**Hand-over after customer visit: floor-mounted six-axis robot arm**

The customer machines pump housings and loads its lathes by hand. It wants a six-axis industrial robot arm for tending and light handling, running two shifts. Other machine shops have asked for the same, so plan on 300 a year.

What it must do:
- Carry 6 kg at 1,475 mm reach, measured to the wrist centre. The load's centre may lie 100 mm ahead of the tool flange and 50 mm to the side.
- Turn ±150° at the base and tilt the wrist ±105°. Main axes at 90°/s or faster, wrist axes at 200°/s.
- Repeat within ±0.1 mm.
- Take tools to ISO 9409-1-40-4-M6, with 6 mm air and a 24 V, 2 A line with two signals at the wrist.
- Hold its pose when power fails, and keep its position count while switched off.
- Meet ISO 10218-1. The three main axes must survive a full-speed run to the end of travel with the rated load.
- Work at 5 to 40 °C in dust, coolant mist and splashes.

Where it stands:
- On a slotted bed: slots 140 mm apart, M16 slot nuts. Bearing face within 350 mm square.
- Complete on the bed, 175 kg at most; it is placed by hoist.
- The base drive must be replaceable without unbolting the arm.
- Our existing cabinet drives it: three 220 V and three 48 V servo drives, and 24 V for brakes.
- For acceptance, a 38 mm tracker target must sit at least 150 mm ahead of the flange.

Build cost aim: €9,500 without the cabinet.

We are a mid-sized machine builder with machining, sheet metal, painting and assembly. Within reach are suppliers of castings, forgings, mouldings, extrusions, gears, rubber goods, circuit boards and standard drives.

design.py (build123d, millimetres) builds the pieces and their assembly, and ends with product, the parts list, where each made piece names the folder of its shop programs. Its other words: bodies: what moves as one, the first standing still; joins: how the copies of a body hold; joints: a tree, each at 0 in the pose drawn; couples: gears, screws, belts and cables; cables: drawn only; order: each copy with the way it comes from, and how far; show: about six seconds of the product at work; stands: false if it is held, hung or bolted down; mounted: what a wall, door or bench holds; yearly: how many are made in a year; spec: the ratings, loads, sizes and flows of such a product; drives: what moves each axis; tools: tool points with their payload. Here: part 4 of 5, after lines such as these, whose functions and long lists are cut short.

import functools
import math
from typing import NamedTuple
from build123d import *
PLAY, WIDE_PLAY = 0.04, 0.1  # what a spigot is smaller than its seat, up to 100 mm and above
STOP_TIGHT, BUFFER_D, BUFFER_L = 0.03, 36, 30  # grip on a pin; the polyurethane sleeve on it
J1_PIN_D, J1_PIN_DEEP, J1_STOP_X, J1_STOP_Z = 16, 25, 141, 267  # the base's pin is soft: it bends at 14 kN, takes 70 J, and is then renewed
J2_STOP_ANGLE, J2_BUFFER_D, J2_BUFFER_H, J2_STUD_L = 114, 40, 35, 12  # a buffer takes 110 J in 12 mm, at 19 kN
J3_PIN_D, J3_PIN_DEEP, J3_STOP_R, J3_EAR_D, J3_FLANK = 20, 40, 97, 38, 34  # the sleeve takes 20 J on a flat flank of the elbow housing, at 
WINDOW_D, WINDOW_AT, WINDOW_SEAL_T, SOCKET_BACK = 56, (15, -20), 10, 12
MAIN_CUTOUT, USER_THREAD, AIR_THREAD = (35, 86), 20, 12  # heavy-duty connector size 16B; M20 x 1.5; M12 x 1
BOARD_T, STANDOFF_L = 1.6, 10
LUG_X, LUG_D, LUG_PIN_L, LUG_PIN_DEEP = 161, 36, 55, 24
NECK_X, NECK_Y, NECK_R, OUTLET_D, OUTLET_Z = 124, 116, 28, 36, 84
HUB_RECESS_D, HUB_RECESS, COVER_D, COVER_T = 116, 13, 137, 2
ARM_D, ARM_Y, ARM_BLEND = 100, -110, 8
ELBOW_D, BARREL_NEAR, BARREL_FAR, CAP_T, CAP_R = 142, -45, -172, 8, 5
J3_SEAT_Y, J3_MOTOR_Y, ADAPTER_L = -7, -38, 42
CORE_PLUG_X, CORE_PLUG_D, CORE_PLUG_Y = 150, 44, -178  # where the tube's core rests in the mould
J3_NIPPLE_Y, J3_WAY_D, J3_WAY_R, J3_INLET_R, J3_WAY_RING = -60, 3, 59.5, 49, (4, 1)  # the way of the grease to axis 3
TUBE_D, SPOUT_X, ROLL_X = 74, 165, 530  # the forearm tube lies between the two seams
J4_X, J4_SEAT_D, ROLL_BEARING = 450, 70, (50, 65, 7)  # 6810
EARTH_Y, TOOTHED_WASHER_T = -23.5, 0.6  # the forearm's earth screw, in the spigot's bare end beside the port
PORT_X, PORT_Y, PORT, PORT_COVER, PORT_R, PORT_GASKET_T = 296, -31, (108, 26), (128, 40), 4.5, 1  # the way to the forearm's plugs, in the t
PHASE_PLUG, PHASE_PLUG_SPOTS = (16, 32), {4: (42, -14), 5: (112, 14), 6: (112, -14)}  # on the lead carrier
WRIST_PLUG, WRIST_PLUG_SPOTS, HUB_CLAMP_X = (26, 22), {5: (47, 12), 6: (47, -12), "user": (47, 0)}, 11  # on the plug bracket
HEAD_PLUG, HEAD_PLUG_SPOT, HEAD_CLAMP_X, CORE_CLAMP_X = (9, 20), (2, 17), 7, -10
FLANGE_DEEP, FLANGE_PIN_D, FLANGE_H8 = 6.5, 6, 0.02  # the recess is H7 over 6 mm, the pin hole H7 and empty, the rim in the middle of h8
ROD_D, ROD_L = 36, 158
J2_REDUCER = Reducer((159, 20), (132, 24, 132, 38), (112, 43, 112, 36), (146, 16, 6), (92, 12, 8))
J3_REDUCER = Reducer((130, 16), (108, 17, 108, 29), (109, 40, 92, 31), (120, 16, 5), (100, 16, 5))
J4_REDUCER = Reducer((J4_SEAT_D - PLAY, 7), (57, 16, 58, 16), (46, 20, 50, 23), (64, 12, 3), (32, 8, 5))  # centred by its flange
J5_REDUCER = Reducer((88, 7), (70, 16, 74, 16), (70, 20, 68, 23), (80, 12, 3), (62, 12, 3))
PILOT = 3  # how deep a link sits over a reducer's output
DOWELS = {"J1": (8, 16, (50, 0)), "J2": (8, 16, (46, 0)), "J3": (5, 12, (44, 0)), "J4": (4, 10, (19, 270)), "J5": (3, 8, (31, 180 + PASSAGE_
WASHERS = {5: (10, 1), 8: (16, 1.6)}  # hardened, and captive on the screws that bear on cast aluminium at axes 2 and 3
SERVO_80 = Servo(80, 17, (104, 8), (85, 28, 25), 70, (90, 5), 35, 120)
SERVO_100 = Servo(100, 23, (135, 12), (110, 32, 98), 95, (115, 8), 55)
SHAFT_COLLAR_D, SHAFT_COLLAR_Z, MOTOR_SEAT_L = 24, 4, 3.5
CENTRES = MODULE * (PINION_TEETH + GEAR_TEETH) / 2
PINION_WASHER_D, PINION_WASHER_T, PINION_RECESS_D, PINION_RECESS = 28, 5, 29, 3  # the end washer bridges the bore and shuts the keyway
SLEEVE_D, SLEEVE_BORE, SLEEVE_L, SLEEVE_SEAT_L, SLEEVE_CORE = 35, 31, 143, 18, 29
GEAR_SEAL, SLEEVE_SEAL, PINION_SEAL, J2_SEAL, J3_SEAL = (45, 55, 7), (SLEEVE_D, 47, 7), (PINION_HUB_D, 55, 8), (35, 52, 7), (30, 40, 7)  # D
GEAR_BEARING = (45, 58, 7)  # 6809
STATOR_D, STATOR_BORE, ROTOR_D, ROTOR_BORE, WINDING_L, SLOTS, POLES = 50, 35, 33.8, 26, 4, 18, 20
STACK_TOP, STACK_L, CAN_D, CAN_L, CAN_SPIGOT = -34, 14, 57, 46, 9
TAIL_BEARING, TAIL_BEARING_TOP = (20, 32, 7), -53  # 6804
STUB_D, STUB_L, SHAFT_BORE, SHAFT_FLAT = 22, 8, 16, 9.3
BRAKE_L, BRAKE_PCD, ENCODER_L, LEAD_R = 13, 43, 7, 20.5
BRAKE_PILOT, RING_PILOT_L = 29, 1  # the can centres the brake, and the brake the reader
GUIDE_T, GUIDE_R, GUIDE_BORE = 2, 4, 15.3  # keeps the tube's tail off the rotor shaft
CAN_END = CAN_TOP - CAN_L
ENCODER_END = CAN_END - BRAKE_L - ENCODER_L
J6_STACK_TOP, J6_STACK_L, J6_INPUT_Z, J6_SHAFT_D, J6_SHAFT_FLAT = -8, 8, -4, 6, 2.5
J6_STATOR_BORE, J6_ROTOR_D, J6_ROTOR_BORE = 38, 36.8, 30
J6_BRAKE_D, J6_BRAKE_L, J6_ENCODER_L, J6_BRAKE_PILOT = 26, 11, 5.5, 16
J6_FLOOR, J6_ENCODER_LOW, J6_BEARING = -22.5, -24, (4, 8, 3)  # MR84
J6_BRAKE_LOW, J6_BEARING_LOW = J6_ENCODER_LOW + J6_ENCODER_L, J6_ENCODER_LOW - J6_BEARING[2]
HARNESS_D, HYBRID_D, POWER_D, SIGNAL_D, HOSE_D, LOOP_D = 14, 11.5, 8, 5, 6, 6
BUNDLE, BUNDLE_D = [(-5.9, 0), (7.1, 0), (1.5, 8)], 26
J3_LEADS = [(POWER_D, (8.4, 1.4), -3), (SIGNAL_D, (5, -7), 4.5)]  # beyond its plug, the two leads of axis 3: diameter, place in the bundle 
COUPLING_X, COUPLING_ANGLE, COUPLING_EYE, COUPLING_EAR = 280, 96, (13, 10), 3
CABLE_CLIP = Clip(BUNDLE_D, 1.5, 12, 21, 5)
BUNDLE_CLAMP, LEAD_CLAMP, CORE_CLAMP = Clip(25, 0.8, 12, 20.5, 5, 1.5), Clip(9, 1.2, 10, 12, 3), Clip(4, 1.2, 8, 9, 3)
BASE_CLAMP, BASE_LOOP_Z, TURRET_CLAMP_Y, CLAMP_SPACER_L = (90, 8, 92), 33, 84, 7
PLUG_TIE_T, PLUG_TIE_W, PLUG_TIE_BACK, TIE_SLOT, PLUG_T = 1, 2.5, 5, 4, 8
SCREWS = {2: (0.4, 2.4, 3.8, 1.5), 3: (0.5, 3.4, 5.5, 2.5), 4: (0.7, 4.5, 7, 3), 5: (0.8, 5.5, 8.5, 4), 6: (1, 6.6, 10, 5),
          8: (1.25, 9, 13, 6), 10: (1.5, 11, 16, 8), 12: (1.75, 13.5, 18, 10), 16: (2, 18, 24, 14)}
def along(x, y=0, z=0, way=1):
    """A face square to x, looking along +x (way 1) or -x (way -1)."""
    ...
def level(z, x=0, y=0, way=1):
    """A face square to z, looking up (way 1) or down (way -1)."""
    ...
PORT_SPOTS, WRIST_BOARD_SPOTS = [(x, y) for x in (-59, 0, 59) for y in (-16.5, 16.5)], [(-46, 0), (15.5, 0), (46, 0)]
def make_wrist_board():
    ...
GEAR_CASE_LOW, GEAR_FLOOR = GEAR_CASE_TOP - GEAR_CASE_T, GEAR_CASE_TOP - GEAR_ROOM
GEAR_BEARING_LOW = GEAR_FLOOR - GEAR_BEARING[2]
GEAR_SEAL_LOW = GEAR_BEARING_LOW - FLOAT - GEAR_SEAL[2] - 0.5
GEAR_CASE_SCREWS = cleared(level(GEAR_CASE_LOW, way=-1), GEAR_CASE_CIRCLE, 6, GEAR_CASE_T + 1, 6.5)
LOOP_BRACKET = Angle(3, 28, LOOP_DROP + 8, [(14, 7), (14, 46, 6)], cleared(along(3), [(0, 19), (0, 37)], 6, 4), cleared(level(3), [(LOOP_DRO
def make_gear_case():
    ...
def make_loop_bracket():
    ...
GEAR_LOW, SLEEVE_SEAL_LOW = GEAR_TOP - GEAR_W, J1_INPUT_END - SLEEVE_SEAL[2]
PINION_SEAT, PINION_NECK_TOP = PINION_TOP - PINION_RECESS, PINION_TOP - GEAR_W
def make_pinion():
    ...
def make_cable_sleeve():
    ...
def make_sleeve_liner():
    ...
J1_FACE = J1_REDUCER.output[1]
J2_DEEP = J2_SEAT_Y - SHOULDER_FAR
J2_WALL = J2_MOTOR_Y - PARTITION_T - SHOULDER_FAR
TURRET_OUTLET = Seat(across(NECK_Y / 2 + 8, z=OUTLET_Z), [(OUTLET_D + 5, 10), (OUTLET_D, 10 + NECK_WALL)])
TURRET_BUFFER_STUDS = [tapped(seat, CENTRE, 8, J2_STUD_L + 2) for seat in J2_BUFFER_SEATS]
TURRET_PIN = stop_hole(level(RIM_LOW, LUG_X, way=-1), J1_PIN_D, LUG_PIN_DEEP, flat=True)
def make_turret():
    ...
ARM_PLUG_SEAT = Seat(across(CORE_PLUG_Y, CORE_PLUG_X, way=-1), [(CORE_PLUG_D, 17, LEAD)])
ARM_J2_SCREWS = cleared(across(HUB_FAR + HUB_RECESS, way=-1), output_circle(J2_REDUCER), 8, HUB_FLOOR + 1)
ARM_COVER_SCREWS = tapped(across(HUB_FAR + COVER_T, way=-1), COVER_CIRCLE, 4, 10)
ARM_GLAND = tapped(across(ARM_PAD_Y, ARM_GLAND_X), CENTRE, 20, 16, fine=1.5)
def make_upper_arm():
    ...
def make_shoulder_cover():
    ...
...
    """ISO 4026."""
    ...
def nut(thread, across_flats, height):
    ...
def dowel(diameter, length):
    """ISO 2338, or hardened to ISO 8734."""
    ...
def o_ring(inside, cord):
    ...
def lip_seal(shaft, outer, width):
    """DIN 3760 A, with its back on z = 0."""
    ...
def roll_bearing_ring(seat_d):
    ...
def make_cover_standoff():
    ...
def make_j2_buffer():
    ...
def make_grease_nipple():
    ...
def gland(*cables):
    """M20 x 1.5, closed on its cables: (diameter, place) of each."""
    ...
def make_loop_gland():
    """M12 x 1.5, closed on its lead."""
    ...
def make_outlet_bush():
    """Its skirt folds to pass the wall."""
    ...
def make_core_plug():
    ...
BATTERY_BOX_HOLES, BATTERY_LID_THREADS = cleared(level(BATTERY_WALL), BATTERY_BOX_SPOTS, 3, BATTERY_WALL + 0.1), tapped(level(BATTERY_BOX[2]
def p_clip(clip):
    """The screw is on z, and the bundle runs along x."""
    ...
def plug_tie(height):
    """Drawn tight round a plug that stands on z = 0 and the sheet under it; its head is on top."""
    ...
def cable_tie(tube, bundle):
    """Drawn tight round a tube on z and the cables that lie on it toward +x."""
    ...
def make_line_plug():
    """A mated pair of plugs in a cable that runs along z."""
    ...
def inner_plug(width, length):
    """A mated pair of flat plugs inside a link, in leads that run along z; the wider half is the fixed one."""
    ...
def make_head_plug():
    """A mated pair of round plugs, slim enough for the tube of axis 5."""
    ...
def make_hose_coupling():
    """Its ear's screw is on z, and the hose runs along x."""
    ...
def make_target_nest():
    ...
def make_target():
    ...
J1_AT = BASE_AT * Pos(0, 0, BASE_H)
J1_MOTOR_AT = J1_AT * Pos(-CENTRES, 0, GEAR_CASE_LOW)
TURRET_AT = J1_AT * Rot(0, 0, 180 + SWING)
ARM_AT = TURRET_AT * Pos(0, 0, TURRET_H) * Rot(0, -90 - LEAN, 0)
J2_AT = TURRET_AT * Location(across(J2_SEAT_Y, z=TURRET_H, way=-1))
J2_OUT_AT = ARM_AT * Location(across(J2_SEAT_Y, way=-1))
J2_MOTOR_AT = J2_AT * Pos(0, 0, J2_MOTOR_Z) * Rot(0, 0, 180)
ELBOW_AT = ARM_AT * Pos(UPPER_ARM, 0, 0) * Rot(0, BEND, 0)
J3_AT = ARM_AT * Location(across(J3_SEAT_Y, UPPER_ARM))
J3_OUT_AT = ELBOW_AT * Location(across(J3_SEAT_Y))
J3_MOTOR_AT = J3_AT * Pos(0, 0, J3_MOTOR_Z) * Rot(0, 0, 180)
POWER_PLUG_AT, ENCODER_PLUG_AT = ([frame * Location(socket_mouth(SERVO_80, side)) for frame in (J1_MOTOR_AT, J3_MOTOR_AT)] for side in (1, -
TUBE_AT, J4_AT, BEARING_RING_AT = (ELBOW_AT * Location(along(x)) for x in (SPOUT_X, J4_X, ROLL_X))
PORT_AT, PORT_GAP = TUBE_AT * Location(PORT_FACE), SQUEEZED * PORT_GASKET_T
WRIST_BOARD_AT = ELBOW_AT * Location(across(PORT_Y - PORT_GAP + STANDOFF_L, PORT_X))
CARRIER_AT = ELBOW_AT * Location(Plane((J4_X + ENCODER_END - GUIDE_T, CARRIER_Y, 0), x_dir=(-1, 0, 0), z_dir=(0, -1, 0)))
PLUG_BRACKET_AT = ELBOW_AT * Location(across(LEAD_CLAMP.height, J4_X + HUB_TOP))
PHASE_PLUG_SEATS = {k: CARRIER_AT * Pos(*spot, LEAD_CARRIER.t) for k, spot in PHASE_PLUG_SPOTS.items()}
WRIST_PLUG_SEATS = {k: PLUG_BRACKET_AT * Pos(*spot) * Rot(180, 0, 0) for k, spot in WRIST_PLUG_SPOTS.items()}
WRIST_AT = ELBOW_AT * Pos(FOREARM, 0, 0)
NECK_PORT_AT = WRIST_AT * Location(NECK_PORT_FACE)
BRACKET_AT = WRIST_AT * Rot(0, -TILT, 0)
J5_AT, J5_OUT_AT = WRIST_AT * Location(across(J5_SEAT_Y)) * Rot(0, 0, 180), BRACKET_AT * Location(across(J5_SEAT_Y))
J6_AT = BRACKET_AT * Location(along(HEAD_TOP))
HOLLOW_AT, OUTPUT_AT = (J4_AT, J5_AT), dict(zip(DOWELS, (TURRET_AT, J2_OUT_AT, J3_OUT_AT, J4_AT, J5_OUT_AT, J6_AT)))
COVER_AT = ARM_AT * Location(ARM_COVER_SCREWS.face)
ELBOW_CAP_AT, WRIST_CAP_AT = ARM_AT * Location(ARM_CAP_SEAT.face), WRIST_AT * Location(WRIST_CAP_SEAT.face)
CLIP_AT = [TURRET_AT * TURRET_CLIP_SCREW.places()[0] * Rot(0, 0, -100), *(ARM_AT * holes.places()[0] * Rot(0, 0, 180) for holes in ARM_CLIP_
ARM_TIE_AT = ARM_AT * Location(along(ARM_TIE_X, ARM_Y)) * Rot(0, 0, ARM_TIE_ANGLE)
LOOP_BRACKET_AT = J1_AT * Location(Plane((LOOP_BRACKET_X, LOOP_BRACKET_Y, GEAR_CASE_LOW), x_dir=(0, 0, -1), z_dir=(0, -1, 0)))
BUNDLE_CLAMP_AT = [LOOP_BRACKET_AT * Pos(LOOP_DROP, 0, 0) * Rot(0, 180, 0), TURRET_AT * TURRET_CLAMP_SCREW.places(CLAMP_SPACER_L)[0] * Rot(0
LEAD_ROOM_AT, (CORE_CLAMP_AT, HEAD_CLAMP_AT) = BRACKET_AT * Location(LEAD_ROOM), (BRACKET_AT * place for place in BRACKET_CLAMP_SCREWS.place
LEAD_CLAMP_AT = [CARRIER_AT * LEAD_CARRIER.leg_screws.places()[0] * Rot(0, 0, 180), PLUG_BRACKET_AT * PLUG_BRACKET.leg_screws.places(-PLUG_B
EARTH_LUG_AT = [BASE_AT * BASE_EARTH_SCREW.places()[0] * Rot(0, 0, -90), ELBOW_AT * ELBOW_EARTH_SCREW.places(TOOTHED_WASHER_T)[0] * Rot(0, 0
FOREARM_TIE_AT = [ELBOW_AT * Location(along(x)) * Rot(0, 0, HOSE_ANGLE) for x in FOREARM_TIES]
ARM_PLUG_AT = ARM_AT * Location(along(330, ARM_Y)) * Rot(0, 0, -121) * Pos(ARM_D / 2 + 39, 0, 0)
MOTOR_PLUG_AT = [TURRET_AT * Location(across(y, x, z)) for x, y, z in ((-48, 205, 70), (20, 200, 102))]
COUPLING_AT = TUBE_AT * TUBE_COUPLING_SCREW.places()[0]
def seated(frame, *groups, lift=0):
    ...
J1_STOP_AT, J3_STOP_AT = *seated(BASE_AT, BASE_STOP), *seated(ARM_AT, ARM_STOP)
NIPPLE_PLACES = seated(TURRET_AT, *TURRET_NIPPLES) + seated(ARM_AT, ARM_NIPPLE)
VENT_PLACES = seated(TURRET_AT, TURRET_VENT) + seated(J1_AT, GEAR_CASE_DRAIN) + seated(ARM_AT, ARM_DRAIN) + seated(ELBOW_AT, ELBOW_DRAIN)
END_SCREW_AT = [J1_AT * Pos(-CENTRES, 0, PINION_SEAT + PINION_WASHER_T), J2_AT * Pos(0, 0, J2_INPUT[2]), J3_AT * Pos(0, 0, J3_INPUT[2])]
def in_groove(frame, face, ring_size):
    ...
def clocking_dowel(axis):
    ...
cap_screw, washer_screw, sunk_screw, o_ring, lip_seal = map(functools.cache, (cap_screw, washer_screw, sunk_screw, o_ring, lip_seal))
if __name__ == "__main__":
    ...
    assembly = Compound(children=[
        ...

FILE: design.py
        J1_AT * make_gear_case(),  # Gear case-1
        *[place * cap_screw(6, 55) for place in seated(J1_AT, GEAR_CASE_SCREWS)],  # Gear case screw
        J1_AT * Pos(0, 0, GEAR_SEAL_LOW) * lip_seal(*GEAR_SEAL),  # Centre gear seal-1
        J1_AT * Pos(0, 0, SLEEVE_SEAL_LOW) * lip_seal(*SLEEVE_SEAL),  # Sleeve seal-1
        J1_AT * plain_ring(51.3, GEAR_BEARING[0], GEAR_BEARING_LOW, GEAR_FLOOR),  # Gear bearing inner ring-1
        J1_AT * plain_ring(GEAR_BEARING[1], 51.7, GEAR_BEARING_LOW, GEAR_FLOOR),  # Gear bearing outer ring-1
        J1_MOTOR_AT * Pos(0, 0, MOTOR_SEAT_L) * lip_seal(*PINION_SEAL),  # J1 input seal-1
        J1_AT * Pos(-CENTRES, 0, 0) * make_pinion(),  # Pinion-1
        J1_AT * Pos(-CENTRES, 0, PINION_SEAT) * plain_ring(PINION_WASHER_D, 6.4, 0, PINION_WASHER_T),  # Pinion washer-1
        *[place * plain_ring(10, 6.2, 0, 1) for place in END_SCREW_AT],  # Sealing ring
        END_SCREW_AT[0] * Pos(0, 0, 1) * cap_screw(6, 25),  # Pinion screw-1
        *[place * servo_stator(SERVO_80, OUTPUT_RING, level(0)) for place in (J1_MOTOR_AT, J3_MOTOR_AT)],  # Servo 750 stator
        *[place * servo_rotor(SERVO_80) for place in (J1_MOTOR_AT, J3_MOTOR_AT)],  # Servo 750 rotor
        *[place * servo_brake(SERVO_80) for place in (J1_MOTOR_AT, J3_MOTOR_AT)],  # Servo 750 brake
        *[place * servo_encoder(SERVO_80) for place in (J1_MOTOR_AT, J3_MOTOR_AT)],  # Servo 750 encoder
        *[in_groove(place, level(0), OUTPUT_RING) * o_ring(*OUTPUT_RING) for place in (J1_MOTOR_AT, J3_MOTOR_AT)],  # Servo 750 O ring
        *[place * cap_screw(5, 16) for place in seated(J1_MOTOR_AT, servo_holes(SERVO_80)) + seated(J3_MOTOR_AT, servo_holes(SERVO_80))],  # Servo 750 screw
        *[place * rear_plug(POWER_D) for place in POWER_PLUG_AT],  # Motor plug
        *[place * rear_plug(SIGNAL_D) for place in ENCODER_PLUG_AT],  # Encoder plug
        *[place * cap_screw(3, 16) for pair in zip(POWER_PLUG_AT, ENCODER_PLUG_AT) for frame in pair for place in seated(frame, REAR_PLUG_SCREW)],  # Plug screw
        TURRET_AT * Pos(0, 0, J1_FACE + SLEEVE_SEAT_L) * make_cable_sleeve(),  # Cable sleeve-1
        TURRET_AT * Pos(0, 0, J1_FACE + SLEEVE_SEAT_L) * make_sleeve_liner(),  # Sleeve liner-1
        TURRET_AT * make_turret(),  # Turret-1
        *[place * dowel(J1_PIN_D, LUG_PIN_L) for place in seated(TURRET_AT, TURRET_PIN, lift=-TURRET_PIN.depth)],  # Stop pin
        *[place * make_grease_nipple() for place in NIPPLE_PLACES],  # Grease nipple
        *[place * Pos(0, 0, -0.2) * set_screw(6, 6) for place in VENT_PLACES],  # Vent plug
        *[place * make_j2_buffer() for place in seated(TURRET_AT, *TURRET_BUFFER_STUDS)],  # J2 buffer
        TURRET_AT * Location(TURRET_OUTLET.face.offset(-10)) * make_outlet_bush(),  # Outlet bush-1
        LOOP_BRACKET_AT * make_loop_bracket(),  # Loop bracket-1
        *[place * cap_screw(6, 16) for place in seated(LOOP_BRACKET_AT, LOOP_BRACKET.foot_screws)],  # Loop bracket screw
        *[place * p_clip(BUNDLE_CLAMP) for place in BUNDLE_CLAMP_AT],  # Bundle clamp
        *[place * Pos(0, 0, 2 * BUNDLE_CLAMP.band) * cap_screw(5, 16) for place in BUNDLE_CLAMP_AT],  # Bundle clamp screw
        *[place * nut(5, 8, 4.7) for place in seated(LOOP_BRACKET_AT, LOOP_BRACKET.leg_screws)],  # Bundle clamp nut
        BUNDLE_CLAMP_AT[1] * plain_ring(12, 5.3, -CLAMP_SPACER_L, 0),  # Clamp spacer-1
        # Axis 2
        J2_AT * cycloidal_case(J2_REDUCER, J2_CASE_HOLES, J2_CASE_RING),  # J2 reducer case-1
        J2_OUT_AT * cycloidal_carrier(J2_REDUCER, J2_THREADS, OUTPUT_DOWELS["J2"]),  # J2 reducer carrier-1
        clocking_dowel("J2"),  # J2 dowel-1
        J2_AT * Rot(0, 0, 180) * input_gear(*J2_INPUT, J2_MOTOR_Z + SERVO_100.shaft, 6),  # J2 reducer input-1
        END_SCREW_AT[1] * Pos(0, 0, 1) * cap_screw(6, 50),  # J2 input screw-1
        in_groove(J2_AT, level(0, way=-1), J2_CASE_RING) * o_ring(*J2_CASE_RING),  # J2 case O ring-1
        *[place * cap_screw(6, 35) for place in seated(J2_AT, J2_CASE_HOLES)],  # J2 case screw
        J2_AT * Pos(0, 0, J2_DEEP - J2_WALL - J2_SEAL[2]) * lip_seal(*J2_SEAL),  # J2 input seal-1
        J2_MOTOR_AT * servo_stator(SERVO_100, SERVO_100_RING, level(PILOT)),  # Servo 1500 stator-1
        J2_MOTOR_AT * servo_rotor(SERVO_100),  # Servo 1500 rotor-1
        J2_MOTOR_AT * servo_brake(SERVO_100),  # Servo 1500 brake-1
        J2_MOTOR_AT * servo_encoder(SERVO_100),  # Servo 1500 encoder-1
        in_groove(J2_MOTOR_AT, level(PILOT), SERVO_100_RING) * o_ring(*SERVO_100_RING),  # Servo 1500 O ring-1
        *[place * cap_screw(8, 25) for place in seated(J2_MOTOR_AT, servo_holes(SERVO_100))],  # Servo 1500 screw
        ARM_AT * make_upper_arm(),  # Upper arm-1
        *[place * washer_screw(8, 45) for place in seated(ARM_AT, ARM_J2_SCREWS)],  # J2 output screw
        COVER_AT * make_shoulder_cover(),  # Shoulder cover-1
        *[place * cap_screw(4, 10) for place in seated(ARM_AT, ARM_COVER_SCREWS, lift=COVER_T) + seated(ELBOW_CAP_AT, ELBOW_CAP_SCREWS)],  # Cover screw
        ARM_AT * Location(ARM_PLUG_SEAT.face) * make_core_plug(),  # Core plug-1
        J3_STOP_AT * Pos(0, 0, -J3_PIN_DEEP) * dowel(J3_PIN_D, J3_PIN_DEEP + BUFFER_L),  # Buffer pin-1
        J3_STOP_AT * plain_ring(BUFFER_D, J3_PIN_D - 0.4, 0, BUFFER_L),  # Buffer-1
        # Axis 3
        J3_AT * make_elbow_adapter(),  # Elbow adapter-1
        J3_AT * cycloidal_case(J3_REDUCER, J3_CASE_HOLES, J3_CASE_RING),  # J3 reducer case-1
        J3_OUT_AT * cycloidal_carrier(J3_REDUCER, J3_THREADS, OUTPUT_DOWELS["J3"]),  # J3 reducer carrier-1
        clocking_dowel("J3"),  # J3 dowel-1
        J3_AT * Rot(0, 0, 180) * input_gear(*J3_INPUT, J3_MOTOR_Z + SERVO_80.shaft, 6),  # J3 reducer input-1
        END_SCREW_AT[2] * Pos(0, 0, 1) * cap_screw(6, 35),  # J3 input screw-1
        J3_AT * Pos(0, 0, J3_FLOOR - J3_SEAL[2]) * lip_seal(*J3_SEAL),  # J3 input seal-1
        in_groove(J3_AT, level(0, way=-1), J3_CASE_RING) * o_ring(*J3_CASE_RING),  # J3 case O ring-1
        in_groove(J3_AT, level(-ADAPTER_L, 0, -J3_WAY_R, -1), J3_WAY_RING) * o_ring(*J3_WAY_RING),  # Grease way O ring-1
        *[place * cap_screw(5, 70) for place in seated(J3_AT, J3_CASE_HOLES)],  # J3 case screw
        ELBOW_CAP_AT * make_elbow_cap(),  # Elbow cap-1
        ELBOW_CAP_AT * Pos(0, 0, sum(CAP_GROOVE) / 2) * o_ring(*ELBOW_CAP_RING),  # Elbow cap O ring-1
        ELBOW_AT * make_elbow_housing(),  # Elbow housing-1
        *[place * washer_screw(5, 16) for place in seated(ELBOW_AT, ELBOW_SCREWS)],  # J3 output screw
        *[place * gland(*((d, x) for d, _, x in J3_LEADS)) for place in seated(ARM_AT, ARM_GLAND)],  # Arm gland
        *[place * gland((HARNESS_D, 0)) for place in seated(ELBOW_AT, ELBOW_GLAND)],  # Elbow gland
        EARTH_LUG_AT[1] * plain_ring(10, 5.3, -TOOTHED_WASHER_T, 0),  # Toothed washer-1
        EARTH_LUG_AT[1] * Pos(0, 0, 1) * cap_screw(5, 10),  # Forearm earth screw-1
        TUBE_AT * make_forearm_tube(),  # Forearm tube-1
        *[place * sunk_screw(5, 16) for place in seated(TUBE_AT, TUBE_SCREW, lift=-FLUSH)],  # Tube screw
        PORT_AT * Pos(0, 0, (PORT_GAP - PORT_GASKET_T) / 2) * make_port_gasket(),  # Port gasket-1
        PORT_AT * Pos(0, 0, PORT_GAP) * make_port_cover(),  # Port cover-1
        *[place * cap_screw(3, 8) for place in seated(TUBE_AT, TUBE_PORT_SCREWS, lift=PORT_GAP + COVER_T) + seated(WRIST_AT, WRIST_PORT_SCREWS, lift=PORT_GAP + COVER_T)],  # Port screw
        *[WRIST_BOARD_AT * Pos(x, y, -STANDOFF_L) * make_cover_standoff() for x, y in WRIST_BOARD_SPOTS],  # Cover standoff
        WRIST_BOARD_AT * make_wrist_board(),  # Wrist board-1
        *[frame * Pos(x, y, z) * cap_screw(3, 6) for frame, z in ((PORT_AT, PORT_GAP + COVER_T), (WRIST_BOARD_AT, BOARD_T)) for x, y in WRIST_BOARD_SPOTS],  # Standoff screw
        CARRIER_AT * make_lead_carrier(),  # Lead carrier-1
        *[seat * Location(along(0, z=PHASE_PLUG[0] / 2)) * inner_plug(*PHASE_PLUG) for seat in PHASE_PLUG_SEATS.values()],  # Phase plug
        *[seat * Pos(-PLUG_TIE_BACK, 0, 0) * plug_tie(PHASE_PLUG[0]) for seat in PHASE_PLUG_SEATS.values()],  # Phase plug tie
        *[place * p_clip(LEAD_CLAMP) for place in LEAD_CLAMP_AT],  # Lead clamp
        *[place * Pos(0, 0, 2 * LEAD_CLAMP.band) * plain_ring(7, 3.2, 0, 0.5) for place in (*LEAD_CLAMP_AT, CORE_CLAMP_AT)],  # Lead clamp washer
        *[place * Pos(0, 0, 2 * LEAD_CLAMP.band + 0.5) * cap_screw(3, 8) for place in (*LEAD_CLAMP_AT, CORE_CLAMP_AT)],  # Lead clamp screw
        *[place * Rot(180, 0, 0) * Pos(0, 0, sheet.t) * nut(3, 5.5, 2.4) for place, sheet in zip(LEAD_CLAMP_AT, (LEAD_CARRIER, PLUG_BRACKET))],  # Lead clamp nut
        # Axes 4 and 5
        J4_AT * hollow_case(J4_REDUCER, J4_CASE_HOLES),  # J4 reducer case-1
        J4_AT * hollow_output(J4_REDUCER, J4_THREADS, OUTPUT_DOWELS["J4"]),  # J4 reducer output-1
        clocking_dowel("J4"),  # J4 dowel-1
        J4_AT * make_wave_generator(),  # J4 wave generator-1
        *[place * cap_screw(3, 14) for place in seated(J4_AT, J4_CASE_HOLES)],  # J4 case screw
        J5_AT * hollow_case(J5_REDUCER, J5_CASE_HOLES),  # J5 reducer case-1
        J5_OUT_AT * hollow_output(J5_REDUCER, J5_THREADS, OUTPUT_DOWELS["J5"]),  # J5 reducer output-1
        clocking_dowel("J5"),  # J5 dowel-1
        J5_AT * make_wave_generator(),  # J5 wave generator-1
        *[place * cap_screw(3, 14) for place in seated(J5_AT, J5_CASE_HOLES)],  # J5 case screw
        *[frame * make_rotor_shaft() for frame in HOLLOW_AT],  # Rotor shaft
        *[place * set_screw(3, 5) for frame in HOLLOW_AT for place in seated(frame, *ROTOR_SET_SCREWS, lift=-0.5)],  # Rotor set screw
        *[frame * frameless_rotor(STACK_TOP, STACK_L, ROTOR_D, ROTOR_BORE) for frame in HOLLOW_AT],  # Wrist motor rotor
        *[frame * frameless_stator(STACK_TOP, STACK_L, STATOR_BORE) for frame in HOLLOW_AT],  # Wrist motor stator
        *[frame * make_motor_can() for frame in HOLLOW_AT],  # Motor can
        *[place * sunk_screw(3, 8) for frame in HOLLOW_AT for place in seated(frame, *CAN_SCREWS, lift=-0.2)],  # Can screw
        *[frame * Pos(0, 0, TAIL_BEARING_LOW) * plain_ring(23.8, TAIL_BEARING[0], 0, TAIL_BEARING[2]) for frame in HOLLOW_AT],  # Tail bearing inner ring
        *[frame * Pos(0, 0, TAIL_BEARING_LOW) * plain_ring(TAIL_BEARING[1], 24.2, 0, TAIL_BEARING[2]) for frame in HOLLOW_AT],  # Tail bearing outer ring

        *[frame * ring_housing(STATOR_D, TAIL_BEARING[0], 33, CAN_END - BRAKE_L, CAN_END, BRAKE_HOLES, LEAD_R, BRAKE_PILOT, BRAKE_PILOT) for frame in HOLLOW_AT],  # Wrist brake body
        *[frame * ring_disc(TAIL_BEARING[0], SHAFT_FLAT, 33, CAN_END - BRAKE_L, CAN_END) for frame in HOLLOW_AT],  # Wrist brake disc
        *[frame * ring_housing(STATOR_D, TAIL_BEARING[0], 30, ENCODER_END, CAN_END - BRAKE_L, BRAKE_HOLES, LEAD_R, BRAKE_PILOT) for frame in HOLLOW_AT],  # Wrist encoder reader
        *[frame * ring_disc(TAIL_BEARING[0], SHAFT_FLAT, 30, ENCODER_END, CAN_END - BRAKE_L) for frame in HOLLOW_AT],  # Wrist encoder ring
        *[frame * Pos(0, 0, ENCODER_END - GUIDE_T) * make_tube_guide() for frame in HOLLOW_AT],  # Tube guide
        *[frame * place * Pos(0, 0, under) * cap_screw(3, 30) for frame, t in zip(HOLLOW_AT, (LEAD_CARRIER.t, 0)) for place, under in zip(BRAKE_HOLES.places(GUIDE_T), (t, 0, t))],  # Brake screw
        *[frame * Pos(0, 0, J4_REDUCER.output[1]) * make_cable_tube() for frame in HOLLOW_AT],  # Cable tube
        J4_AT * make_roll_hub(),  # Roll hub-1
        *[place * cap_screw(5, 20) for place in seated(J4_AT, ROLL_HUB_SCREWS)],  # J4 output screw
        BEARING_RING_AT * make_bearing_ring(),  # Bearing ring-1
        J4_AT * Pos(0, 0, HUB_JOURNAL) * roll_bearing_ring(ROLL_BEARING[0]),  # Roll bearing inner ring-1
        J4_AT * Pos(0, 0, HUB_JOURNAL) * roll_bearing_ring(ROLL_BEARING[1]),  # Roll bearing outer ring-1
        PLUG_BRACKET_AT * make_plug_bracket(),  # Plug bracket-1
        *[place * cap_screw(3, 8) for place in seated(PLUG_BRACKET_AT, PLUG_BRACKET.foot_screws)],  # Plug bracket screw
        WRIST_AT * make_wrist_housing(),  # Wrist housing-1
        *[place * sunk_screw(5, 16) for place in seated(WRIST_AT, WRIST_NECK_SCREW, lift=-FLUSH)],  # Neck screw
        *[place * cap_screw(6, 25) for place in seated(WRIST_AT, WRIST_CLAMP_SCREWS)],  # Clamp screw
        *[seat * Location(along(0, z=WRIST_PLUG[0] / 2)) * inner_plug(*WRIST_PLUG) for seat in WRIST_PLUG_SEATS.values()],  # Wrist plug
        *[seat * Pos(-PLUG_TIE_BACK, 0, WRIST_PLUG[0] - PLUG_BRACKET.t) * Rot(180, 0, 0) * plug_tie(WRIST_PLUG[0]) for seat in WRIST_PLUG_SEATS.values()],  # Wrist plug tie
        NECK_PORT_AT * Pos(0, 0, (PORT_GAP - PORT_GASKET_T) / 2) * make_neck_gasket(),  # Neck gasket-1
        NECK_PORT_AT * Pos(0, 0, PORT_GAP) * make_neck_cover(),  # Neck cover-1
        WRIST_CAP_AT * make_wrist_cap(),  # Wrist cap-1
        *[place * cap_screw(3, 10) for place in seated(WRIST_CAP_AT, WRIST_CAP_SCREWS)],  # Wrist cap screw
        WRIST_CAP_AT * Pos(0, 0, sum(CAP_GROOVE) / 2) * o_ring(*WRIST_CAP_RING),  # Wrist cap O ring-1
        *[place * make_loop_gland() for place in seated(WRIST_CAP_AT, WRIST_CAP_GLANDS)],  # Loop gland
        BRACKET_AT * make_wrist_bracket(),  # Wrist bracket-1
        *[place * cap_screw(3, 25) for place in seated(BRACKET_AT, BRACKET_J5_SCREWS)],  # J5 output screw
        CORE_CLAMP_AT * p_clip(CORE_CLAMP),  # Core clamp-1
        LEAD_ROOM_AT * Location(along(*HEAD_PLUG_SPOT, LEAD_CLAMP.height)) * make_head_plug(),  # Head plug-1
        # Axis 6
        J6_AT * plain_ring(5.9, J6_BEARING[0], J6_BEARING_LOW, J6_ENCODER_LOW),  # J6 bearing inner ring-1
        J6_AT * plain_ring(J6_BEARING[1], 6.3, J6_BEARING_LOW, J6_ENCODER_LOW),  # J6 bearing outer ring-1
        J6_AT * ring_housing(J6_BRAKE_D - PLAY, J6_SHAFT_D, 14, J6_ENCODER_LOW, J6_BRAKE_LOW, J6_READER_HOLES, 12, J6_BRAKE_PILOT),  # J6 encoder reader-1
        J6_AT * ring_disc(J6_SHAFT_D, J6_SHAFT_FLAT, 14, J6_ENCODER_LOW, J6_BRAKE_LOW),  # J6 encoder ring-1
        J6_AT * ring_housing(J6_BRAKE_D, J6_SHAFT_D, 16.4, J6_BRAKE_LOW, J6_BRAKE_LOW + J6_BRAKE_L, J6_BRAKE_THREADS, recess=J6_BRAKE_PILOT),  # J6 brake body-1
        J6_AT * ring_disc(J6_SHAFT_D, J6_SHAFT_FLAT, 16.4, J6_BRAKE_LOW, J6_BRAKE_LOW + J6_BRAKE_L),  # J6 brake disc-1
        *[place * sunk_screw(2, 16) for place in seated(BRACKET_AT, BRACKET_BRAKE_SCREWS, lift=-BRAKE_SCREW_FLUSH)],  # J6 brake screw
        J6_AT * frameless_stator(J6_STACK_TOP, J6_STACK_L, J6_STATOR_BORE),  # J6 motor stator-1
        J6_AT * frameless_rotor(J6_STACK_TOP, J6_STACK_L, J6_ROTOR_D, J6_ROTOR_BORE),  # J6 motor rotor-1
        J6_AT * make_rotor_cup(),  # Rotor cup-1
        *[place * sunk_screw(3, 8) for place in seated(J6_AT, CUP_SCREWS)],  # Rotor cup screw
        J6_AT * make_j6_case(),  # J6 reducer case-1
        J6_AT * make_j6_output(),  # J6 reducer output-1
        clocking_dowel("J6"),  # J6 dowel-1
        J6_AT * make_j6_input(),  # J6 wave generator-1
        *[place * cap_screw(3, 12) for place in seated(J6_AT, J6_CASE_HOLES)],  # J6 case screw
        J6_AT * make_tool_flange(),  # Tool flange-1
        *[place * cap_screw(3, 10) for place in seated(J6_AT, FLANGE_SCREWS)],  # Flange screw
        # Test fixture
        *[place * dowel(FLANGE_PIN_D, 12) for place in seated(J6_AT, FLANGE_PIN, lift=-6)],  # Flange dowel
        J6_AT * make_fixture_disc(),  # Fixture disc-1
        *[place * cap_screw(6, 12) for place in seated(J6_AT, DISC_SCREWS)],  # Fixture screw
        J6_AT * Pos(0, 0, DISC_TOP) * make_fixture_rod(),  # Fixture rod-1
        J6_AT * Pos(0, 0, DISC_TOP + 18) * plain_ring(8, 0, -30, 0),  # Rod stud-1
        J6_AT * Pos(0, 0, DISC_TOP + ROD_L) * make_target_nest(),  # Target nest-1
        J6_AT * Pos(0, 0, DISC_TOP + ROD_L) * make_target(),  # Target ball-1
        # Outside harness
        *[place * p_clip(CABLE_CLIP) for place in CLIP_AT],  # Cable clip
        *[place * Pos(0, 0, 2 * CABLE_CLIP.band) * cap_screw(5, 10) for place in CLIP_AT],  # Clip screw
        ARM_TIE_AT * cable_tie(ARM_D, BUNDLE_D),  # Arm tie-1
        *[place * cable_tie(TUBE_D, HOSE_D + 0.4) for place in FOREARM_TIE_AT],  # Forearm tie
        *[place * make_line_plug() for place in (ARM_PLUG_AT, *MOTOR_PLUG_AT)],  # Line plug
        COUPLING_AT * make_hose_coupling(),  # Hose coupling-1
        COUPLING_AT * Pos(0, 0, COUPLING_EAR) * cap_screw(4, 10),  # Hose screw-1
    ])


# ---- The product
def each(name, last, first=1):
    return [f"{name}-{k}" for k in range(first, last + 1)]


def one(*names, copy=1):
    return [f"{name}-{copy}" for name in names]


def made(name, material, finish, *holes):
    threads = [thread for group in holes for thread in group.threads()]
    return {name: {"folder": name.lower().replace(" ", "_"), "material": material, "finish": finish, **({"threads": threads} if threads else {})}}


def unit(bought, material, finish, grams, *holes, threads=()):
    threads = [*threads, *(thread for group in holes for thread in group.threads())]
    return {"bought": bought, "material": material, "finish": finish, "grams": grams, **({"threads": threads} if threads else {})}


def thread(male, d, pitch, start, end):
    return {"male": male, "d": d, "pitch": pitch, "from": [0, 0, start], "to": [0, 0, end]}


def point(frame, *place):
    return [round(v, 3) for v in (frame * Pos(*place or (0, 0, 0))).position]


def way(frame, *direction):
    return [round(v, 6) for v in (frame * Pos(*direction or (0, 0, 1))).position - frame.position]


GREEN, BLACK, MACHINED = "#a9c933 paint", "black paint", "aluminium"
J1_UNIT = "hollow cycloidal reducer, 230 across, 75 to 1, 490 N m, with angular-contact output bearings and seal"
J2_UNIT = "cycloidal reducer, 159 across, 164 to 1, 412 N m, with angular-contact output bearings and seal"
J3_UNIT = "cycloidal reducer, 130 across, 149 to 1, 245 N m, with angular-contact output bearings and seal"
J4_UNIT = "strain wave reducer, slim sealed hollow unit 17, 100 to 1, 24 N m, with crossed roller bearing for a moment of 64 N m"
J5_UNIT = "strain wave reducer, slim sealed hollow unit 20, 100 to 1, 40 N m, with crossed roller bearing"
J6_UNIT = "strain wave reducer, flat sealed unit 14, 80 to 1, 5.4 N m, with crossed roller bearing, and input shaft in its own ball bearing"
SERVO_750 = "AC servo motor 80 frame, 220 V 750 W, 2.39 N m, with 24 V brake and 17-bit multi-turn encoder"
SERVO_1500 = "AC servo motor 100 frame, 220 V 1500 W, 4.78 N m, with 24 V brake and 17-bit multi-turn encoder"
WRIST_MOTOR, J6_MOTOR = "frameless servo motor, potted, 50 x 14, bore 26, 48 V 5 A, 0.42 N m", "frameless servo motor, potted, 50 x 8, bore 30, 48 V 3 A, 0.25 N m"
WRIST_BRAKE, J6_BRAKE = "spring-applied ring brake 0.5 N m, 24 V, bore 20, 50 x 13", "spring-applied brake 0.12 N m, 24 V, bore 6, 26 x 11"
WRIST_ENCODER, J6_ENCODER = "hollow absolute encoder, 17-bit multi-turn, 5 V, bore 20, 50 x 7", "absolute encoder, 17-bit multi-turn, 5 V, bore 6, 26 x 5.5"
USER_CONNECTOR, TARGET = "circular panel socket M20, 4 poles, 24 V 4 A, with a keyed plug at its back and a dust cap", "tracker target 38 mm in its magnetic nest, M8"
GEAR_BEARING_UNIT, J6_BEARING_UNIT = ("deep groove ball bearing {}, {} x {} x {}".format(name, *size) for name, size in (("6809", GEAR_BEARING), ("MR84", J6_BEARING)))
BATTERY_BOX_UNIT = "battery box for a pack of two AA cells, with keyed socket, cable bush and sealed lid"
ROLL_BEARING_UNIT = "deep groove ball bearing 6810-2RS, {} x {} x {}, sealed".format(*ROLL_BEARING)
RATIOS = {"J1": 75, "J2": 164, "J3": 149, "J4": 100, "J5": 100, "J6": 80}

# Class 12.9 in the joints. All but those of covers, box and battery go in with thread locker; the vent plugs and the pinion's washer are set in sealant.
# The aluminium castings are aged to T6. Under their washers the screws of axes 2 and 3 press 175 MPa, and hold 1980 and 1110 N m by friction
CAP_SCREWS = {"Foot bolt": "M16x40", "Hatch screw": "M5x12", "Box screw": "M6x55", "Main socket screw": "M4x10", "Board screw": "M3x6", "Battery screw": "M3x8", "Earth screw": "M5x8",
              "J1 case screw": "M10x35", "J1 output screw": "M10x70", "Centre gear screw": "M5x20", "Gear case screw": "M6x55", "Pinion screw": "M6x25",
              "Servo 750 screw": "M5x16", "Hose screw": "M4x10", "J2 input screw": "M6x50", "J2 case screw": "M6x35", "Servo 1500 screw": "M8x25",
              "Port screw": "M3x8", "Standoff screw": "M3x6", "Cover screw": "M4x10", "J3 input screw": "M6x35", "J3 case screw": "M5x70", "Clamp screw": "M6x25",
              "J4 case screw": "M3x14", "J5 case screw": "M3x14", "Brake screw": "M3x30", "J4 output screw": "M5x20", "Wrist cap screw": "M3x10",
              "J5 output screw": "M3x25", "J6 case screw": "M3x12", "Flange screw": "M3x10", "Fixture screw": "M6x12", "Clip screw": "M5x10",
              "Plug screw": "M3x16", "Loop bracket screw": "M6x16", "Bundle clamp screw": "M5x16", "Forearm earth screw": "M5x10", "Lead clamp screw": "M3x8", "Plug bracket screw": "M3x8"}
O_RINGS = {"J1 case": J1_CASE_RING, "J1 outer": J1_OUTER_RING, "Gear case": J1_GEAR_RING, "Output": OUTPUT_RING, "Servo 750": OUTPUT_RING, "J2 case": J2_CASE_RING,
           "Servo 1500": SERVO_100_RING, "J3 case": J3_CASE_RING, "Grease way": J3_WAY_RING, "Elbow cap": ELBOW_CAP_RING, "Wrist cap": WRIST_CAP_RING}
LIP_SEALS = {"Centre gear seal": GEAR_SEAL, "Sleeve seal": SLEEVE_SEAL, "J1 input seal": PINION_SEAL, "J2 input seal": J2_SEAL, "J3 input seal": J3_SEAL}

PIECES = {
    **made("Adapter plate", "aluminium 6061-T6", MACHINED),
    **made("Base", "cast iron", BLACK),
    **made("Hatch cover", "steel DC01", BLACK),
    **made("Hatch gasket", "rubber NBR", "black rubber"),
    **made("Connector box", "aluminium 6061-T6", BLACK),
    **made("Box gasket", "rubber NBR", "black rubber"),
    **made("Battery board", "FR4", "green"),
    **made("Gear case", "aluminium 6061-T6", MACHINED),
    **made("Centre gear", "case-hardening steel 16MnCr5", "steel"),
    **made("Pinion", "case-hardening steel 16MnCr5", "steel"),
    **made("Cable sleeve", "steel C45", "chrome"),
    **made("Sleeve liner", "acetal (POM)", "white plastic"),
    **made("Loop bracket", "steel DC01", "zinc steel"),
    **made("Turret", "ductile iron", GREEN),
    **made("Upper arm", "aluminium A356", GREEN),
    **made("Shoulder cover", "aluminium 5052-H32", GREEN),
    **made("Elbow adapter", "aluminium 6061-T6", MACHINED),
    **made("Elbow cap", "aluminium 6061-T6", GREEN),
    **made("Elbow housing", "aluminium A356", GREEN),
    **made("Wrist board", "FR4", "green"),
    **made("Forearm tube", "aluminium 6061-T6", GREEN),
    **made("Port cover", "aluminium 5052-H32", GREEN),
    **made("Port gasket", "rubber NBR", "black rubber"),
    **made("Bearing ring", "steel C45", GREEN),
    **made("Lead carrier", "steel DC01", "zinc steel"),
    **made("Plug bracket", "steel DC01", "zinc steel"),
    **made("Motor can", "aluminium 6061-T6", MACHINED),
    **made("Rotor shaft", "steel C45", "steel"),
    **made("Cable tube", "phenolic laminate", "brown plastic"),
    **made("Tube guide", "brass C260", "brass"),
    **made("Roll hub", "aluminium 6061-T6", MACHINED),
    **made("Wrist housing", "aluminium A356", GREEN),
    **made("Neck cover", "aluminium 5052-H32", GREEN),
    **made("Neck gasket", "rubber NBR", "black rubber"),
    **made("Wrist cap", "aluminium 6061-T6", GREEN),
    **made("Wrist bracket", "aluminium A356", GREEN),
    **made("Rotor cup", "steel C45", "steel"),
    **made("Tool flange", "steel C45", "blackened steel"),
    **made("Fixture disc", "aluminium 6061-T6", MACHINED),
    **made("Fixture rod", "aluminium 6061-T6", MACHINED),
    "J1 reducer case": unit(J1_UNIT, "alloy steel", "grey steel", 5900, J1_CASE_THREADS),
    "J1 reducer carrier": unit(J1_UNIT, "alloy steel", "steel", 7300),
    "J1 reducer input": unit(J1_UNIT, "alloy steel", "bright steel", 1350, J1_INPUT_THREADS),
    "J2 reducer case": unit(J2_UNIT, "alloy steel", "grey steel", 2600),
    "J2 reducer carrier": unit(J2_UNIT, "alloy steel", "steel", 3700, J2_THREADS),
    "J2 reducer input": unit(J2_UNIT, "alloy steel", "bright steel", 400),
    "J3 reducer case": unit(J3_UNIT, "alloy steel", "grey steel", 1400),
    "J3 reducer carrier": unit(J3_UNIT, "alloy steel", "steel", 2400, J3_THREADS),
    "J3 reducer input": unit(J3_UNIT, "alloy steel", "bright steel", 170),
    "J4 reducer case": unit(J4_UNIT, "alloy steel", "blackened steel", 480, *SPIGOT_THREADS),
    "J4 reducer output": unit(J4_UNIT, "bearing steel", "bright steel", 200, J4_THREADS),
    "J4 wave generator": unit(J4_UNIT, "alloy steel", "bright steel", 70),
    "J5 reducer case": unit(J5_UNIT, "alloy steel", "grey steel", 680, *SPIGOT_THREADS),
    "J5 reducer output": unit(J5_UNIT, "bearing steel", "bright steel", 340, J5_THREADS),
    "J5 wave generator": unit(J5_UNIT, "alloy steel", "bright steel", 70),
    "J6 reducer case": unit(J6_UNIT, "alloy steel", "blackened steel", 190),
    "J6 reducer output": unit(J6_UNIT, "bearing steel", "bright steel", 140, J6_THREADS),
    "J6 wave generator": unit(J6_UNIT, "alloy steel", "bright steel", 30, J6_INPUT_THREADS),
    "Servo 750 stator": unit(SERVO_750, "laminated silicon steel", BLACK, 1650),
    "Servo 750 rotor": unit(SERVO_750, "alloy steel", "bright steel", 650, shaft_thread(SERVO_80)),
    "Servo 750 brake": unit(SERVO_750, "steel", MACHINED, 650, socket_thread(SERVO_80, 1)),
    "Servo 750 encoder": unit(SERVO_750, "aluminium", "black plastic", 150, socket_thread(SERVO_80, -1)),
    "Servo 1500 stator": unit(SERVO_1500, "laminated silicon steel", "#303032 paint", 3500),
    "Servo 1500 rotor": unit(SERVO_1500, "alloy steel", "bright steel", 1500, shaft_thread(SERVO_100)),
    "Servo 1500 brake": unit(SERVO_1500, "steel", MACHINED, 1200),
    "Servo 1500 encoder": unit(SERVO_1500, "aluminium", "#303032 paint", 700),
    "Wrist motor stator": unit(WRIST_MOTOR, "laminated silicon steel", "copper", 113),
    "Wrist motor rotor": unit(WRIST_MOTOR, "steel ring with neodymium magnets", "nickel", 49),
    "J6 motor stator": unit(J6_MOTOR, "laminated silicon steel", "copper", 66),
    "J6 motor rotor": unit(J6_MOTOR, "steel ring with neodymium magnets", "nickel", 22),
    "Wrist brake body": unit(WRIST_BRAKE, "mild steel S235", "zinc steel", 125),
    "Wrist brake disc": unit(WRIST_BRAKE, "steel", "blackened steel", 17),
    "J6 brake body": unit(J6_BRAKE, "mild steel S235", "zinc steel", 32, J6_BRAKE_THREADS),
    "J6 brake disc": unit(J6_BRAKE, "steel", "blackened steel", 5),
    "Wrist encoder reader": unit(WRIST_ENCODER, "FR4", "green plastic", 18),
    "Wrist encoder ring": unit(WRIST_ENCODER, "steel", "blackened steel", 9),
    "J6 encoder reader": unit(J6_ENCODER, "FR4", "green plastic", 4),
    "J6 encoder ring": unit(J6_ENCODER, "steel", "blackened steel", 2),
    "Gear bearing inner ring": unit(GEAR_BEARING_UNIT, "bearing steel", "bright steel", 20),
    "Gear bearing outer ring": unit(GEAR_BEARING_UNIT, "bearing steel", "bright steel", 20),
    "Roll bearing inner ring": unit(ROLL_BEARING_UNIT, "bearing steel", "bright steel", 25),
    "Roll bearing outer ring": unit(ROLL_BEARING_UNIT, "bearing steel", "bright steel", 27),
    "J6 bearing inner ring": unit(J6_BEARING_UNIT, "bearing steel", "bright steel", 0.3),
    "J6 bearing outer ring": unit(J6_BEARING_UNIT, "bearing steel", "bright steel", 0.4),
    "Tail bearing inner ring": {"bought": "BEARING 6804"},
    "Tail bearing outer ring": {"bought": "BEARING 6804"},
    **{name: {"bought": f"ISO4762 {size}", "finish": "blackened steel"} for name, size in CAP_SCREWS.items()},
    **{f"{name} O ring": {"bought": "ORING {:g}x{:g}".format(*size), "material": "rubber NBR"} for name, size in O_RINGS.items()},
    **{name: unit("rotary shaft seal {} x {} x {}, type A, fkm".format(*size), "rubber FKM", "brown rubber", 12) for name, size in LIP_SEALS.items()},
    **{name: unit(f"socket cap screw M{d} x {length}, class 12.9, with captive hardened washer", "alloy steel", "blackened steel", grams,
                  threads=[thread(True, d, SCREWS[d][0], 0, WASHERS[d][1] - length)]) for name, d, length, grams in (("J2 output screw", 8, 45, 25), ("J3 output screw", 5, 16, 4.5))},
    **{f"{axis} dowel": {"bought": f"ISO2338 {d}x{length}"} for axis, (d, length, _) in DOWELS.items()},
    "J6 brake screw": {"bought": "ISO10642 M2x16", "finish": GREEN},
    "Tube screw": {"bought": "ISO10642 M5x16", "finish": GREEN},
    "Neck screw": {"bought": "ISO10642 M5x16", "finish": GREEN},
    "Can screw": {"bought": "ISO10642 M3x8"},
    "Rotor cup screw": {"bought": "ISO10642 M3x8"},
    "Rod stud": {"bought": "ROD M8x30"},
    "Rotor set screw": {"bought": "ISO4026 M3x5"},
    "Foot dowel": {"bought": "ISO2338 10x30"},
    "Flange dowel": {"bought": "ISO2338 6x12"},
    "Foot washer": {"bought": "ISO7089 M16"},
    "Lead clamp washer": {"bought": "ISO7089 M3"},
    "Lead clamp nut": {"bought": "ISO4032 M3"},
    "Bundle clamp nut": {"bought": "ISO4032 M5"},
    "Vent plug": {"bought": "ISO4026 M6x6"},
    "Crash pin": {"bought": f"ISO2338 {J1_PIN_D}x{J1_PIN_DEEP + BUFFER_L}"},
    "Stop pin": unit(f"hardened dowel pin {J1_PIN_D} m6 x {LUG_PIN_L}, steel, ISO 8734", "bearing steel", "bright steel", 86),
    "Buffer pin": unit(f"hardened dowel pin {J3_PIN_D} m6 x {J3_PIN_DEEP + BUFFER_L}, steel, ISO 8734", "bearing steel", "bright steel", 170),
    "Pinion washer": unit(f"shaft end washer 6.4 x {PINION_WASHER_D} x {PINION_WASHER_T}", "steel", "zinc steel", 23),
    "Sealing ring": unit("flat sealing ring DIN 7603 6 x 10 x 1, copper, for M6", "copper", "copper", 0.4),
    "Earth lug": unit("ring terminal M5, 2.5 mm2", "copper", "tin", 1),
    "Toothed washer": unit("toothed lock washer DIN 6797 A 5.3, for M5", "spring steel", "zinc steel", 0.3),
    "Clamp spacer": unit(f"spacer sleeve 5.3 x 12 x {CLAMP_SPACER_L}", "steel", "zinc steel", 5),
    "Standoff": unit("hexagon standoff M3 x 10, male and female", "brass", "brass", 2, threads=[thread(True, 3, 0.5, 0, -6), thread(False, 3, 0.5, STANDOFF_L, STANDOFF_L - 7)]),
    "Cover standoff": unit("hexagon standoff M3 x 10, female both ends", "brass", "brass", 1.6, threads=[thread(False, 3, 0.5, 0, STANDOFF_L)]),
    **{name: unit(f"polyurethane sleeve {BUFFER_D} x {BUFFER_L}, 90 Shore A, for a {d} mm pin", "TPU", "black rubber", grams)
       for name, d, grams in (("J1 buffer", J1_PIN_D, 29), ("Buffer", J3_PIN_D, 25))},
    "J2 buffer": unit(f"polyurethane stop buffer {J2_BUFFER_D} x {J2_BUFFER_H}, 90 Shore A, with M8 stud", "TPU", "black rubber", 70, threads=[thread(True, 8, 1.25, 0, -J2_STUD_L)]),
    "Grease nipple": unit("grease nipple M6, DIN 71412 A", "steel", "zinc steel", 3, threads=[thread(True, 6, 1, 0, -6)]),
    "Core plug": unit(f"core plug {CORE_PLUG_D}, DIN 443", "steel", GREEN, 28),
    "Window seal": unit(f"multi-hole cable seal for a {WINDOW_D} mm hole, seven holes to order", "rubber NBR", "black rubber", 27),
    "Outlet bush": unit(f"multi-hole cable seal for a {OUTLET_D} mm hole, five holes to order", "rubber NBR", "black rubber", 9),
    "Loop gland": unit("cable gland M12 x 1.5, for 4 to 7 mm", "PA6", "black plastic", 4, threads=[thread(True, 12, 1.5, 0, -CAP_T)]),
    "Arm gland": unit("cable gland M20 x 1.5, with an insert for an 8 and a 5 mm cable", "PA6", "black plastic", 14, threads=[thread(True, 20, 1.5, 0, -9)]),
    "Elbow gland": unit("cable gland M20 x 1.5, for 10 to 14 mm", "PA6", "black plastic", 14, threads=[thread(True, 20, 1.5, 0, -9)]),
    "Main socket": unit("heavy-duty connector size 16B, bulkhead housing with two latches and modular insert: 20 poles 500 V 16 A, 17 poles 10 A, 25 poles 4 A", "aluminium", "#c9c3ae paint", 330),
    "User socket": unit(USER_CONNECTOR, "PA6", "black plastic", 22, threads=[thread(True, USER_THREAD, 1.5, 0, -SOCKET_BACK), thread(True, 24, 1, 18, 7)]),
    "User socket cap": unit(USER_CONNECTOR, "PA6", "#1e8fd0 plastic", 8, threads=[thread(False, 24, 1, 7, 18)]),
    "User socket nut": unit("lock nut M20 x 1.5", "brass", "nickel", 6, threads=[thread(False, USER_THREAD, 1.5, 0, 4)]),
    "Air inlet": unit("push-in bulkhead fitting M12 x 1, 6 mm hose, 10 bar", "brass", "brass", 38, threads=[thread(True, AIR_THREAD, 1, 0, -14)]),
    "Air inlet nut": unit("lock nut M12 x 1", "brass", "brass", 5, threads=[thread(False, AIR_THREAD, 1, 0, 4)]),
    "Battery": unit("encoder battery, pack of two primary ER14505 cells, 3.6 V, with fuse and keyed plug", "plastic", "#6a4fa0 plastic", 42),
    "Battery box": unit(BATTERY_BOX_UNIT, "ABS", "black plastic", 22, BATTERY_LID_THREADS),
    "Battery lid": unit(BATTERY_BOX_UNIT, "ABS", "black plastic", 6),
    "Cable clip": unit(f"P-clip {BUNDLE_D} mm, hole M5", "PA6", "black plastic", 4),
    "Bundle clamp": unit(f"cushioned cable clamp DIN 3016, {BUNDLE_CLAMP.bore} mm, steel band {BUNDLE_CLAMP.width} wide, hole M5", "steel", "black rubber", 12),
    **{name: unit(f"nylon P-clip {clip.bore} mm, {clip.width} wide, M3, black", "PA6", "black plastic", grams) for name, clip, grams in (("Lead clamp", LEAD_CLAMP, 0.8), ("Core clamp", CORE_CLAMP, 0.4))},
    **{name: unit("cable tie 2.5 x 100", "PA6", "black plastic", 0.3) for name in ("Phase plug tie", "Wrist plug tie")},
    "Arm tie": unit("cable tie 7.6 x 450", "PA6", "black plastic", 6),
    "Forearm tie": unit("cable tie 7.6 x 300", "PA6", "black plastic", 4),
    "Line plug": unit("keyed line plug and socket, 12 poles, 600 V 20 A", "PA6", "white plastic", 22),
    "Phase plug": unit("keyed and latched line plug and socket, 3 poles, 60 V 30 A", "PA6", "yellow plastic", 6),
    "Wrist plug": unit("keyed and latched hybrid plug and socket, 3 poles 60 V 20 A and 8 poles 3 A", "PA6", "black plastic", 7),
    "Head plug": unit("keyed miniature round plug and socket, 9 across, 3 poles 60 V 10 A and 8 poles 1 A", "PA6", "black plastic", 3),
    "Motor plug": unit("keyed angle plug for a servo's phases, earth and brake, 6 poles 250 V 15 A, for an 8 mm lead", "PA6", "black plastic", 9),
    "Encoder plug": unit("keyed angle plug for a servo's encoder, 7 poles, screened, for a 5 mm lead", "PA6", "black plastic", 8),
    "Hose coupling": unit("quick coupling for 6 mm hose, 10 bar, with a fixing ear", "acetal (POM)", "white plastic", 10),
    "Target nest": unit(TARGET, "steel", "blackened steel", 190, threads=[thread(True, 8, 1.25, 0, -12)]),
    "Target ball": unit(TARGET, "stainless steel", "chrome", 170),
}


def hollow_fixed(k):
    return [*one("Wrist motor stator", "Motor can", "Tail bearing outer ring", "Wrist brake body", "Wrist encoder reader", "Tube guide", copy=k),
            *each("Can screw", 4 * k, 4 * k - 3), *each("Brake screw", 3 * k, 3 * k - 2)]


def hollow_turning(k):
    return [*one("Rotor shaft", "Wrist motor rotor", "Tail bearing inner ring", "Wrist brake disc", "Wrist encoder ring", copy=k),
            *each("Rotor set screw", 2 * k, 2 * k - 1), f"J{k + 3} wave generator-1"]


def lead_clamp(k):
    return one("Lead clamp", "Lead clamp washer", "Lead clamp screw", copy=k)


def servo_parts(name, copy=1):
    return one(*(f"{name} {part}" for part in ("stator", "brake", "encoder", "rotor")), copy=copy)


BODIES = {
    "base": ["Base-1"],
    "J1 input": [*one("J1 reducer input", "Centre gear", "Sleeve seal", "Gear bearing inner ring"), *each("Centre gear screw", 6)],
    "J1 rotor": one("Servo 750 rotor", "Pinion", "Pinion washer", "Sealing ring", "Pinion screw"),
    "turret": [*one("Turret", "J1 reducer carrier", "J1 dowel", "Output O ring", "J1 outer O ring", "Cable sleeve", "Stop pin", "Outlet bush", "J2 reducer case", "J2 case O ring", "J2 input seal",
                    "Servo 1500 O ring", "Cable clip", "Clip screw"), *servo_parts("Servo 1500")[:3], *each("Servo 1500 screw", 4), *each("J1 output screw", 9),
               *each("J2 case screw", 16), *each("Grease nipple", 2), "Vent plug-1", *each("J2 buffer", 2), *each("Line plug", 3, 2),
               *one("Sleeve liner", "Clamp spacer"), *one("Bundle clamp", "Bundle clamp screw", copy=2)],
    "J2 rotor": ["Sealing ring-2", *one("Servo 1500 rotor", "J2 reducer input", "J2 input screw")],

    "upper arm": [*one("Upper arm", "J2 reducer carrier", "Shoulder cover", "Core plug", "Elbow adapter", "J3 reducer case", "J3 case O ring", "Elbow cap", "Arm gland",
                       "J3 input seal", "Arm tie", "Line plug", "J2 dowel", "Buffer pin", "Buffer", "Elbow cap O ring"), *one("Output O ring", "Servo 750 O ring", copy=2),
                  *servo_parts("Servo 750", 2)[:3], *one("Motor plug", "Encoder plug", copy=2), *each("Plug screw", 4, 3), *one("Grease nipple", "Vent plug", copy=3), "Grease way O ring-1",
                  *each("Servo 750 screw", 8, 5), *each("J2 output screw", 12), *each("Cover screw", 8), *each("J3 case screw", 16), *each("Cable clip", 3, 2), *each("Clip screw", 3, 2)],
    "J3 rotor": ["Servo 750 rotor-2", "Sealing ring-3", *one("J3 reducer input", "J3 input screw")],
    "forearm": [*one("Elbow housing", "J3 reducer carrier", "J3 dowel", "Elbow gland", "Forearm tube", "Tube screw", "Port gasket", "Port cover", "Wrist board", "J4 reducer case",
                     "Hose coupling", "Hose screw"), "Output O ring-3", "Vent plug-4", *each("J3 output screw", 16), *each("Port screw", 6), *each("Cover standoff", 3),
                *each("Standoff screw", 6), *each("Phase plug", 3), *each("J4 case screw", 12), *each("Forearm tie", 2), *hollow_fixed(1), "Earth lug-2", *each("Phase plug tie", 3),
                *one("Toothed washer", "Forearm earth screw", "Bearing ring", "Roll bearing outer ring", "Lead carrier", "Lead clamp nut"), *lead_clamp(1)],
    "J4 rotor": hollow_turning(1),
    "wrist": [*one("Wrist housing", "J4 reducer output", "J4 dowel", "Cable tube", "Roll hub", "Neck screw", "Wrist cap", "Wrist cap O ring", "J5 reducer case"),
              *one("User socket", "User socket cap", copy=2), *each("J4 output screw", 8), *each("Clamp screw", 2), *each("Wrist plug", 3), *each("Wrist cap screw", 4),
              *each("Loop gland", 2), *each("J5 case screw", 12), *hollow_fixed(2), *one("Roll bearing inner ring", "Plug bracket", "Neck gasket", "Neck cover"),
              *each("Plug bracket screw", 2), *each("Wrist plug tie", 3), *each("Port screw", 10, 7), *lead_clamp(2), "Lead clamp nut-2"],
    "J5 rotor": hollow_turning(2),
    "bracket": [*one("Wrist bracket", "J5 reducer output", "J5 dowel", "J6 bearing outer ring", "J6 encoder reader", "J6 brake body", "J6 motor stator", "J6 reducer case"), "Cable tube-2",
                *each("J5 output screw", 12), *each("J6 brake screw", 3), *each("J6 case screw", 8), *one("Head plug", "Core clamp"), *lead_clamp(3), *lead_clamp(4)[1:]],
    "J6 rotor": [*one("J6 wave generator", "Rotor cup", "J6 motor rotor", "J6 brake disc", "J6 encoder ring", "J6 bearing inner ring"), *each("Rotor cup screw", 3)],
    "flange": [*one("Tool flange", "J6 reducer output", "J6 dowel", "Flange dowel", "Fixture disc", "Fixture rod", "Rod stud", "Target nest", "Target ball"),
               *each("Flange screw", 8), *each("Fixture screw", 4)],
}
